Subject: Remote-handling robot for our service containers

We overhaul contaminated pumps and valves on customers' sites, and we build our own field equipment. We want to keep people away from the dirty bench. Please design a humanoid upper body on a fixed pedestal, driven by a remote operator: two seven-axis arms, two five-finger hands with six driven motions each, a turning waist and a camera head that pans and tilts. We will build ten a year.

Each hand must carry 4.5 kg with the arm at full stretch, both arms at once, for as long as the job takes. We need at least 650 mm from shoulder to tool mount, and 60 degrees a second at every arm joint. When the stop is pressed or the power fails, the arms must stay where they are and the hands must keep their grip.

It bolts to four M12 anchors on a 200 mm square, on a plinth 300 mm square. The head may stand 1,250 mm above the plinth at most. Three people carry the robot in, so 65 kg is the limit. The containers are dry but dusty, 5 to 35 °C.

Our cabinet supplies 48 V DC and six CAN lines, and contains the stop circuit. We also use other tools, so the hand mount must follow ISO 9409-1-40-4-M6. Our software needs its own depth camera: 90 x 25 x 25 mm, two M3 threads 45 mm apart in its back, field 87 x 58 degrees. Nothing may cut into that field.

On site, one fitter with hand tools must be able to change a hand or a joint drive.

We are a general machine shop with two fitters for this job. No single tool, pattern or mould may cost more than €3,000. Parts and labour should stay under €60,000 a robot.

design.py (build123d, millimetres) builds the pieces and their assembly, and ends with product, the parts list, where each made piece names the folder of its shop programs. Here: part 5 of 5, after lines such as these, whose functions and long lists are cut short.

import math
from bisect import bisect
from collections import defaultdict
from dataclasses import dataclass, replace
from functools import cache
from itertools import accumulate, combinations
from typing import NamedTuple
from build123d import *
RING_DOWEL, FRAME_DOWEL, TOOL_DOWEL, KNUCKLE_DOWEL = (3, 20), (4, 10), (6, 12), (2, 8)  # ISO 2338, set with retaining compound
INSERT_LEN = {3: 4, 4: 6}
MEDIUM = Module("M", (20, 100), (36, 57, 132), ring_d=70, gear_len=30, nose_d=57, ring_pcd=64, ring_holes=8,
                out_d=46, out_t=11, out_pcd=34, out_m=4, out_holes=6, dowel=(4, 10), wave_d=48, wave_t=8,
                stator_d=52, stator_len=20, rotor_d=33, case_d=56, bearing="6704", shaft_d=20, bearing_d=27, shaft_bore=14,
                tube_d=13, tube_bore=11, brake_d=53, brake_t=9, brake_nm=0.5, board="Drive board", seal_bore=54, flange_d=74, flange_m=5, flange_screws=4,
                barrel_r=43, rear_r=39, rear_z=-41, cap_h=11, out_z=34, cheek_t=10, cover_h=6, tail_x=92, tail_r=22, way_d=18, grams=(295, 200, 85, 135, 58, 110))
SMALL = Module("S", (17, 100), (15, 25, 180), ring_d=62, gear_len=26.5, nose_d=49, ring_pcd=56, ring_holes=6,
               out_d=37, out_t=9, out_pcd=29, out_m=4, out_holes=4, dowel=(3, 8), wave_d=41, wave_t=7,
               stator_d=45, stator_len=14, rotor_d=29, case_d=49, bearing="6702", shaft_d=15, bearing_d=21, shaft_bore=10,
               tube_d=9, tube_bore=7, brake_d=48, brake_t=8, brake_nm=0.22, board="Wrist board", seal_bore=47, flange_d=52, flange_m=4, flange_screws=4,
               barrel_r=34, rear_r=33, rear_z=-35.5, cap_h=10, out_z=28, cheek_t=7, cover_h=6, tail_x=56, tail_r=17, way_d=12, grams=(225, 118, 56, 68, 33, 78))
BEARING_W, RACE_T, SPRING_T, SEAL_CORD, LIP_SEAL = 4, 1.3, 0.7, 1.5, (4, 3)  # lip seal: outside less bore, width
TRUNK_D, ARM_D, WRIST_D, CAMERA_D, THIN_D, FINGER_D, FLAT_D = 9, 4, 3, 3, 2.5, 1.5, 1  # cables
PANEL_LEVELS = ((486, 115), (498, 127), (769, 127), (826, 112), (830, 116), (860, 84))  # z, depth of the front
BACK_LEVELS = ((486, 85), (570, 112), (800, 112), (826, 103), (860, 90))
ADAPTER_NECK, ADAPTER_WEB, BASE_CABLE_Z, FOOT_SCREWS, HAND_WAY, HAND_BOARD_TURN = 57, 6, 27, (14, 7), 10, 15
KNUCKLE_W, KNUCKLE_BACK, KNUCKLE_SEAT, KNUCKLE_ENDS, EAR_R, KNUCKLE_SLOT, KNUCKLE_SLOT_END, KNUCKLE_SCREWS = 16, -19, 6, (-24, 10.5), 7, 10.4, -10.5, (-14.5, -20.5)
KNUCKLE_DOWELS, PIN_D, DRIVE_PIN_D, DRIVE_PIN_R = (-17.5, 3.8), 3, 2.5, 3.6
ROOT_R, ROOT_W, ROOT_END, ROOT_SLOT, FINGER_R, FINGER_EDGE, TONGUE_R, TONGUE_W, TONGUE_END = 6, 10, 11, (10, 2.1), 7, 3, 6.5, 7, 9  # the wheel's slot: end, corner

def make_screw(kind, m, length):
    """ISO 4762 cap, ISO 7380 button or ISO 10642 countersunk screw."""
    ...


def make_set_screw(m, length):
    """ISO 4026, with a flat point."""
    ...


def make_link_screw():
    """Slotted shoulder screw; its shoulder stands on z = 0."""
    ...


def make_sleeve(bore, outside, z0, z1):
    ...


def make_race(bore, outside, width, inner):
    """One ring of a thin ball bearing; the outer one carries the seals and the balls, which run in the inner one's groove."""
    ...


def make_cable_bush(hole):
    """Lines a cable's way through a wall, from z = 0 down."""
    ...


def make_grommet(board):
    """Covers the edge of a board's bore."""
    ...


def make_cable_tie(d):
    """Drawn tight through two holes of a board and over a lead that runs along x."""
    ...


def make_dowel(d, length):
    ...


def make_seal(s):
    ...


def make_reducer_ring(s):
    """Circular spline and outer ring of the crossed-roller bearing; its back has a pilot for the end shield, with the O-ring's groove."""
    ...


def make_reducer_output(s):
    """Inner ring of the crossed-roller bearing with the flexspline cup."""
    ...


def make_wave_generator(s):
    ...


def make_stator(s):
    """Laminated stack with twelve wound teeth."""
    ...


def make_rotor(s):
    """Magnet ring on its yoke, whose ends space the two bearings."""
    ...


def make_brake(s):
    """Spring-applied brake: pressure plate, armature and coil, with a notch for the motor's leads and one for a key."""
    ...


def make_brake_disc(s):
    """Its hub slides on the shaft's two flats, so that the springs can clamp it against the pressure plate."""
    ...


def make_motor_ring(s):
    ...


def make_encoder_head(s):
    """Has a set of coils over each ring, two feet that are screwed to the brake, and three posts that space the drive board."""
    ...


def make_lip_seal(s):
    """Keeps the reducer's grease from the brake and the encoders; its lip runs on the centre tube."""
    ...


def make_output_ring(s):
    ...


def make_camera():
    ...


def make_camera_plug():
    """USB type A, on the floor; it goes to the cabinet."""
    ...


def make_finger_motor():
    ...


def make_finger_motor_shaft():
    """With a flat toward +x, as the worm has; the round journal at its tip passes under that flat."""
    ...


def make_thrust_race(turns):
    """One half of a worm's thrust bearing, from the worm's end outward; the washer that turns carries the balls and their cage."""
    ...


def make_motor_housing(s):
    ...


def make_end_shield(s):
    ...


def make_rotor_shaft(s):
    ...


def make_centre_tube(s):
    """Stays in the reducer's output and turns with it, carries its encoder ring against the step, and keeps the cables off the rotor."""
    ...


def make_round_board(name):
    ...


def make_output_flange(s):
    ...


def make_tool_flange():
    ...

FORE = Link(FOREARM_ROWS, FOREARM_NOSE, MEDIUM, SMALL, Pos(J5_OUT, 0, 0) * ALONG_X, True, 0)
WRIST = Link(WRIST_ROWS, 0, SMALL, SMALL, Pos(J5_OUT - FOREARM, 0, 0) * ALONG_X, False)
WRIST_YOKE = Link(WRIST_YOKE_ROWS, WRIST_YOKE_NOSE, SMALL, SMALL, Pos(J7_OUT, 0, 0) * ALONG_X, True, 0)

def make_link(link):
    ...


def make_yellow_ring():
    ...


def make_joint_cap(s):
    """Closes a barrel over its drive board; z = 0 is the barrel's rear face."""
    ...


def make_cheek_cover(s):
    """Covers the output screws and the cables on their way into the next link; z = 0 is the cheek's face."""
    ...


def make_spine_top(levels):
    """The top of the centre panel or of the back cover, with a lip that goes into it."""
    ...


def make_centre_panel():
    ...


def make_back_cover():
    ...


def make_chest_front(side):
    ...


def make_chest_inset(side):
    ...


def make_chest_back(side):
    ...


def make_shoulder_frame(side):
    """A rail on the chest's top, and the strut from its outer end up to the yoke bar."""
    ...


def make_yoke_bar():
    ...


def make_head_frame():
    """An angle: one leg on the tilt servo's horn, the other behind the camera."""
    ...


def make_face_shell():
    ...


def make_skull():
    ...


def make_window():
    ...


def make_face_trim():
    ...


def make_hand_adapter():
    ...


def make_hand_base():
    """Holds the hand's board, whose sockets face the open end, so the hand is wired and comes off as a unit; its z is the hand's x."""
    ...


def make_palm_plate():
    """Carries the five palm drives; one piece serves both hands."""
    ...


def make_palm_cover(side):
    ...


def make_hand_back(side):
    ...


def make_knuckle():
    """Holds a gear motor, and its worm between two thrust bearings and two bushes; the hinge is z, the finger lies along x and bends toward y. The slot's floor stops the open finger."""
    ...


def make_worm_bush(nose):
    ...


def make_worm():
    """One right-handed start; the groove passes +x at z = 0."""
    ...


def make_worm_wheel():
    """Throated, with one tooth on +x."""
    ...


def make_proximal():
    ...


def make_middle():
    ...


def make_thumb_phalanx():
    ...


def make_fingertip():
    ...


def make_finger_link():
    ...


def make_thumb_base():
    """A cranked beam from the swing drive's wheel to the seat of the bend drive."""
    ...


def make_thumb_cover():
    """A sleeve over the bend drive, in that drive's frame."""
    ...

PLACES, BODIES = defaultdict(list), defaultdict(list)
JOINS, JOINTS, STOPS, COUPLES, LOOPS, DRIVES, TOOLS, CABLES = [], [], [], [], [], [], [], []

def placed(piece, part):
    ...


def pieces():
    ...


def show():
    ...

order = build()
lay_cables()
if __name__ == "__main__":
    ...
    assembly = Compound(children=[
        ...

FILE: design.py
        *placed("Bearing 6704 inner", make_race(MEDIUM.shaft_d, MEDIUM.bearing_d, BEARING_W, True)),  # Bearing 6704 inner
        *placed("Bearing 6704 outer", make_race(MEDIUM.shaft_d, MEDIUM.bearing_d, BEARING_W, False)),  # Bearing 6704 outer
        *placed("Rotor M", make_rotor(MEDIUM)),  # Rotor M
        *placed("Motor housing M", make_motor_housing(MEDIUM)),  # Motor housing M
        *placed("Stator M", make_stator(MEDIUM)),  # Stator M
        *placed("Wave spring M", make_sleeve(MEDIUM.bearing_d - 2 * RACE_T, MEDIUM.bearing_d - 0.2, 0, SPRING_T)),  # Wave spring M
        *placed("End shield M", make_end_shield(MEDIUM)),  # End shield M
        *placed("Wave generator M", make_wave_generator(MEDIUM)),  # Wave generator M
        *placed("O-ring M", make_seal(MEDIUM)),  # O-ring M
        *placed("Reducer ring M", make_reducer_ring(MEDIUM)),  # Reducer ring M
        *placed("Reducer output M", make_reducer_output(MEDIUM)),  # Reducer output M
        *placed("Brake M", make_brake(MEDIUM)),  # Brake M
        *placed("Brake disc M", make_brake_disc(MEDIUM)),  # Brake disc M
        *placed("Motor encoder ring M", make_motor_ring(MEDIUM)),  # Motor encoder ring M
        *placed("Centre tube M", make_centre_tube(MEDIUM)),  # Centre tube M
        *placed("Output encoder ring M", make_output_ring(MEDIUM)),  # Output encoder ring M
        *placed("Encoder head M", make_encoder_head(MEDIUM)),  # Encoder head M
        *placed("Yellow ring", make_yellow_ring()),  # Yellow ring
        *placed("Output flange M", make_output_flange(MEDIUM)),  # Output flange M
        *placed("Cable bush 18", make_cable_bush(MEDIUM.way_d)),  # Cable bush 18
        *placed("Cable tie 3", make_cable_tie(WRIST_D)),  # Cable tie 3
        *placed("Joint cap M", make_joint_cap(MEDIUM)),  # Joint cap M
        *placed("Forearm", make_link(FORE)),  # Forearm
        *placed("Cheek cover M", make_cheek_cover(MEDIUM)),  # Cheek cover M
        *placed("Rotor shaft S", make_rotor_shaft(SMALL)),  # Rotor shaft S
        *placed("Lip seal S", make_lip_seal(SMALL)),  # Lip seal S
        *placed("Bearing 6702 inner", make_race(SMALL.shaft_d, SMALL.bearing_d, BEARING_W, True)),  # Bearing 6702 inner
        *placed("Bearing 6702 outer", make_race(SMALL.shaft_d, SMALL.bearing_d, BEARING_W, False)),  # Bearing 6702 outer
        *placed("Rotor S", make_rotor(SMALL)),  # Rotor S
        *placed("Motor housing S", make_motor_housing(SMALL)),  # Motor housing S
        *placed("Stator S", make_stator(SMALL)),  # Stator S
        *placed("Wave spring S", make_sleeve(SMALL.bearing_d - 2 * RACE_T, SMALL.bearing_d - 0.2, 0, SPRING_T)),  # Wave spring S
        *placed("End shield S", make_end_shield(SMALL)),  # End shield S
        *placed("Wave generator S", make_wave_generator(SMALL)),  # Wave generator S
        *placed("O-ring S", make_seal(SMALL)),  # O-ring S
        *placed("Reducer ring S", make_reducer_ring(SMALL)),  # Reducer ring S
        *placed("Reducer output S", make_reducer_output(SMALL)),  # Reducer output S
        *placed("Dowel 3x8", make_dowel(*SMALL.dowel)),  # Dowel 3x8
        *placed("Brake S", make_brake(SMALL)),  # Brake S
        *placed("Brake disc S", make_brake_disc(SMALL)),  # Brake disc S
        *placed("Motor encoder ring S", make_motor_ring(SMALL)),  # Motor encoder ring S
        *placed("Centre tube S", make_centre_tube(SMALL)),  # Centre tube S
        *placed("Output encoder ring S", make_output_ring(SMALL)),  # Output encoder ring S
        *placed("Encoder head S", make_encoder_head(SMALL)),  # Encoder head S
        *placed("Wrist board", make_round_board("Wrist board")),  # Wrist board
        *placed("Grommet 10", make_grommet("Wrist board")),  # Grommet 10
        *placed("Output flange S", make_output_flange(SMALL)),  # Output flange S
        *placed("Wrist", make_link(WRIST)),  # Wrist
        *placed("Joint cap S", make_joint_cap(SMALL)),  # Joint cap S
        *placed("Wrist yoke", make_link(WRIST_YOKE)),  # Wrist yoke
        *placed("Cable bush 12", make_cable_bush(SMALL.way_d)),  # Cable bush 12
        *placed("Cheek cover S", make_cheek_cover(SMALL)),  # Cheek cover S
        *placed("Tool flange", make_tool_flange()),  # Tool flange
        *placed("Dowel 6x12", make_dowel(*TOOL_DOWEL)),  # Dowel 6x12
        *placed("Palm plate", make_palm_plate()),  # Palm plate
        *placed("Cable bush 10", make_cable_bush(HAND_WAY)),  # Cable bush 10
        *placed("Thumb knuckle", make_knuckle()),  # Thumb knuckle
        *placed("Worm", make_worm()),  # Worm
        *placed("Nose bush", make_worm_bush(True)),  # Nose bush
        *placed("Rear bush", make_worm_bush(False)),  # Rear bush
        *placed("Finger motor", make_finger_motor()),  # Finger motor
        *placed("Finger motor shaft", make_finger_motor_shaft()),  # Finger motor shaft
        *placed("Thrust bearing shaft washer", make_thrust_race(True)),  # Thrust bearing shaft washer
        *placed("Thrust bearing housing washer", make_thrust_race(False)),  # Thrust bearing housing washer
        *placed("Thumb phalanx", make_thumb_phalanx()),  # Thumb phalanx
        *placed("Worm wheel", make_worm_wheel()),  # Worm wheel
        *placed("Drive pin", make_dowel(DRIVE_PIN_D, ROOT_W)),  # Drive pin
        *placed("Hinge pin", make_dowel(PIN_D, KNUCKLE_W)),  # Hinge pin
        *placed("Fingertip", make_fingertip()),  # Fingertip
        *placed("Thumb base", make_thumb_base()),  # Thumb base
        *placed("Thumb cover", make_thumb_cover()),  # Thumb cover
        *placed("Dowel 2x8", make_dowel(*KNUCKLE_DOWEL)),  # Dowel 2x8
        *placed("Knuckle", make_knuckle()),  # Knuckle
        *placed("Proximal phalanx", make_proximal()),  # Proximal phalanx
        *placed("Middle phalanx", make_middle()),  # Middle phalanx
        *placed("Finger link", make_finger_link()),  # Finger link
        *placed("Link screw", make_link_screw()),  # Link screw
        *placed("Hand base", make_hand_base()),  # Hand base
        *placed("Hand board", make_round_board("Hand board")),  # Hand board
        *placed("Palm cover left", make_palm_cover(-1)),  # Palm cover left
        *placed("Bonded insert", make_sleeve(3, 4, -INSERT_LEN[3], 0)),  # Bonded insert
        *placed("Hand back left", make_hand_back(-1)),  # Hand back left
        *placed("Heel screw", make_screw("Button", 2.5, 10)),  # Heel screw
        *placed("Hand adapter", make_hand_adapter()),  # Hand adapter
        *placed("Palm cover right", make_palm_cover(1)),  # Palm cover right
        *placed("Hand back right", make_hand_back(1)),  # Hand back right
        *placed("Centre panel", make_centre_panel()),  # Centre panel
        *placed("Insert M4", make_sleeve(4, 5, -INSERT_LEN[4], 0)),  # Insert M4
        *placed("Panel top", make_spine_top(PANEL_LEVELS)),  # Panel top
        *placed("Chest front left", make_chest_front(1)),  # Chest front left
        *placed("Insert M3", make_sleeve(3, 4, -INSERT_LEN[3], 0)),  # Insert M3
        *placed("Shoulder frame left", make_shoulder_frame(1)),  # Shoulder frame left
        *placed("Chest inset left", make_chest_inset(1)),  # Chest inset left
        *placed("Chest front right", make_chest_front(-1)),  # Chest front right
        *placed("Shoulder frame right", make_shoulder_frame(-1)),  # Shoulder frame right
        *placed("Chest inset right", make_chest_inset(-1)),  # Chest inset right
        *placed("Chest back left", make_chest_back(1)),  # Chest back left
        *placed("Chest back right", make_chest_back(-1)),  # Chest back right
        *placed("Back cover", make_back_cover()),  # Back cover
        *placed("Back top", make_spine_top(BACK_LEVELS)),  # Back top
        *placed("Yoke bar", make_yoke_bar()),  # Yoke bar
        *placed("Face shell", make_face_shell()),  # Face shell
        *placed("Window", make_window()),  # Window
        *placed("Face trim", make_face_trim()),  # Face trim
        *placed("Head frame", make_head_frame()),  # Head frame
        *placed("Camera", make_camera()),  # Camera
        *placed("Skull", make_skull()),  # Skull
        *placed("Camera plug", make_camera_plug()),  # Camera plug
        *placed("Button screw M2.5x10", make_screw("Button", 2.5, 10)),  # Button screw M2.5x10
        *placed("Button screw M2.5x8", make_screw("Button", 2.5, 8)),  # Button screw M2.5x8
        *placed("Button screw M3x5", make_screw("Button", 3, 5)),  # Button screw M3x5
        *placed("Button screw M3x8", make_screw("Button", 3, 8)),  # Button screw M3x8
        *placed("Button screw M4x12", make_screw("Button", 4, 12)),  # Button screw M4x12
        *placed("Button screw M4x5", make_screw("Button", 4, 5)),  # Button screw M4x5
        *placed("Button screw M4x6", make_screw("Button", 4, 6)),  # Button screw M4x6
        *placed("Button screw M5x12", make_screw("Button", 5, 12)),  # Button screw M5x12
        *placed("Button screw M6x12", make_screw("Button", 6, 12)),  # Button screw M6x12
        *placed("Button screw M6x14", make_screw("Button", 6, 14)),  # Button screw M6x14
        *placed("Cap screw M2.5x10", make_screw("Cap", 2.5, 10)),  # Cap screw M2.5x10
        *placed("Cap screw M2.5x12", make_screw("Cap", 2.5, 12)),  # Cap screw M2.5x12
        *placed("Cap screw M2.5x8", make_screw("Cap", 2.5, 8)),  # Cap screw M2.5x8
        *placed("Cap screw M2x10", make_screw("Cap", 2, 10)),  # Cap screw M2x10
        *placed("Cap screw M2x5", make_screw("Cap", 2, 5)),  # Cap screw M2x5
        *placed("Cap screw M2x8", make_screw("Cap", 2, 8)),  # Cap screw M2x8
        *placed("Cap screw M3x10", make_screw("Cap", 3, 10)),  # Cap screw M3x10
        *placed("Cap screw M3x12", make_screw("Cap", 3, 12)),  # Cap screw M3x12
        *placed("Cap screw M3x14", make_screw("Cap", 3, 14)),  # Cap screw M3x14
        *placed("Cap screw M3x16", make_screw("Cap", 3, 16)),  # Cap screw M3x16
        *placed("Cap screw M3x20", make_screw("Cap", 3, 20)),  # Cap screw M3x20
        *placed("Cap screw M3x25", make_screw("Cap", 3, 25)),  # Cap screw M3x25
        *placed("Cap screw M4x10", make_screw("Cap", 4, 10)),  # Cap screw M4x10
        *placed("Cap screw M4x12", make_screw("Cap", 4, 12)),  # Cap screw M4x12
        *placed("Cap screw M4x14", make_screw("Cap", 4, 14)),  # Cap screw M4x14
        *placed("Cap screw M4x16", make_screw("Cap", 4, 16)),  # Cap screw M4x16
        *placed("Cap screw M4x18", make_screw("Cap", 4, 18)),  # Cap screw M4x18
        *placed("Cap screw M5x14", make_screw("Cap", 5, 14)),  # Cap screw M5x14
        *placed("Cap screw M5x16", make_screw("Cap", 5, 16)),  # Cap screw M5x16
        *placed("Cap screw M5x20", make_screw("Cap", 5, 20)),  # Cap screw M5x20
        *placed("Cap screw M5x25", make_screw("Cap", 5, 25)),  # Cap screw M5x25
        *placed("Cap screw M6x20", make_screw("Cap", 6, 20)),  # Cap screw M6x20
        *placed("Cap screw M6x90", make_screw("Cap", 6, 90)),  # Cap screw M6x90
        *placed("Countersunk screw M3x10", make_screw("Countersunk", 3, 10)),  # Countersunk screw M3x10
        *placed("Countersunk screw M5x16", make_screw("Countersunk", 5, 16)),  # Countersunk screw M5x16
        *placed("Countersunk screw M5x20", make_screw("Countersunk", 5, 20)),  # Countersunk screw M5x20
        *placed("Set screw M2x2", make_set_screw(2, 2)),  # Set screw M2x2
        *placed("Set screw M2x4", make_set_screw(2, 4)),  # Set screw M2x4
    ])
    product = {
        "name": "Two-armed humanoid torso on a pedestal",
        "yearly": 10,
        "pieces": pieces(),
        "bodies": dict(BODIES),
        "joins": JOINS,
        "joints": JOINTS,
        "stops": STOPS,
        "couples": COUPLES,
        "loops": LOOPS,
        "drives": DRIVES,
        "tools": TOOLS,
        # Supply: 48 V, 27 A peak, from the cabinet, which has the breaker and the two-channel stop button with its contactor. The braking chopper and its
        # resistor hang on the robot's side of that contactor, and hold the rail under 54 V. The stop is of category 1: the drives slow down, the brakes
        # close, and after 0.5 s the contactor opens. Unpowered, the brakes hold the waist and all fourteen arm axes, and the worms hold the fingers.
        # The switch on the container's door acts like the stop button, through a safety relay that is reset by a key outside.
        # The trunk (3 + 3 cores of 1.0 mm2 and five CAN pairs) is a torsion cable; it rises from the inlet through a gland, the waist's bore and a second gland to the power board.
        # Each arm, each hand, the neck and the waist has a CAN line of its own, with 120 ohm in the cabinet and at its far end: by a solder jumper at J7 and
        # at the waist, on the hand boards, and for the neck's two short leads on the power board. A pair leaves its lead just before the end, for its own plug.
        # The waist's drive board hangs on the inlet by a 6.3 A fuse in the column. The inlet's shell earths the column, and a strap bridges the waist.
        # Arms: 48 V, 12 A peak, fused 12 A each, from board to board through the centre tubes: 2 + 2 PTFE cores of 0.5 mm2 to the elbow, whose board
        # fuses the wrist's 4 A with 5 A; then 1 + 1 cores of 0.5 mm2, on contacts for 6.5 A.
        # Each drive or wrist board makes 8 V and 3.3 V, watches the rail's voltage, drives its motor (5 A or 3 A peak, measured both ways in each leg) and reads its temperature by one flat lead,
        # switches its brake (48 V, 0.1 A) by a second, and reads both tracks of its encoder by a third.
        # Hands: 12 V, 5 A from the power board, fused 2 A at 48 V and 3 A for each hand, by 1 + 1 cores of 0.25 mm2. A hand board limits each of its six motors
        # to the 0.36 A of the peak torque, 2.3 A in all, and reads their encoders by the same six leads. It keeps their counts in FRAM, and zeroes them on the stops.
        # Neck: 12 V, 5 A from the power board, fused 2 A at 48 V, with the bus, by one lead to each servo. Camera: 5 V, 0.7 A by its own USB lead.
        "cables": CABLES,
        "order": order,
        "show": show(),
        "stands": False,
        "mounted": ["Foot-1"],
        "beside": ["Camera plug-1"],
        "spec": {"grams": 55000, "volts": 48},
    }
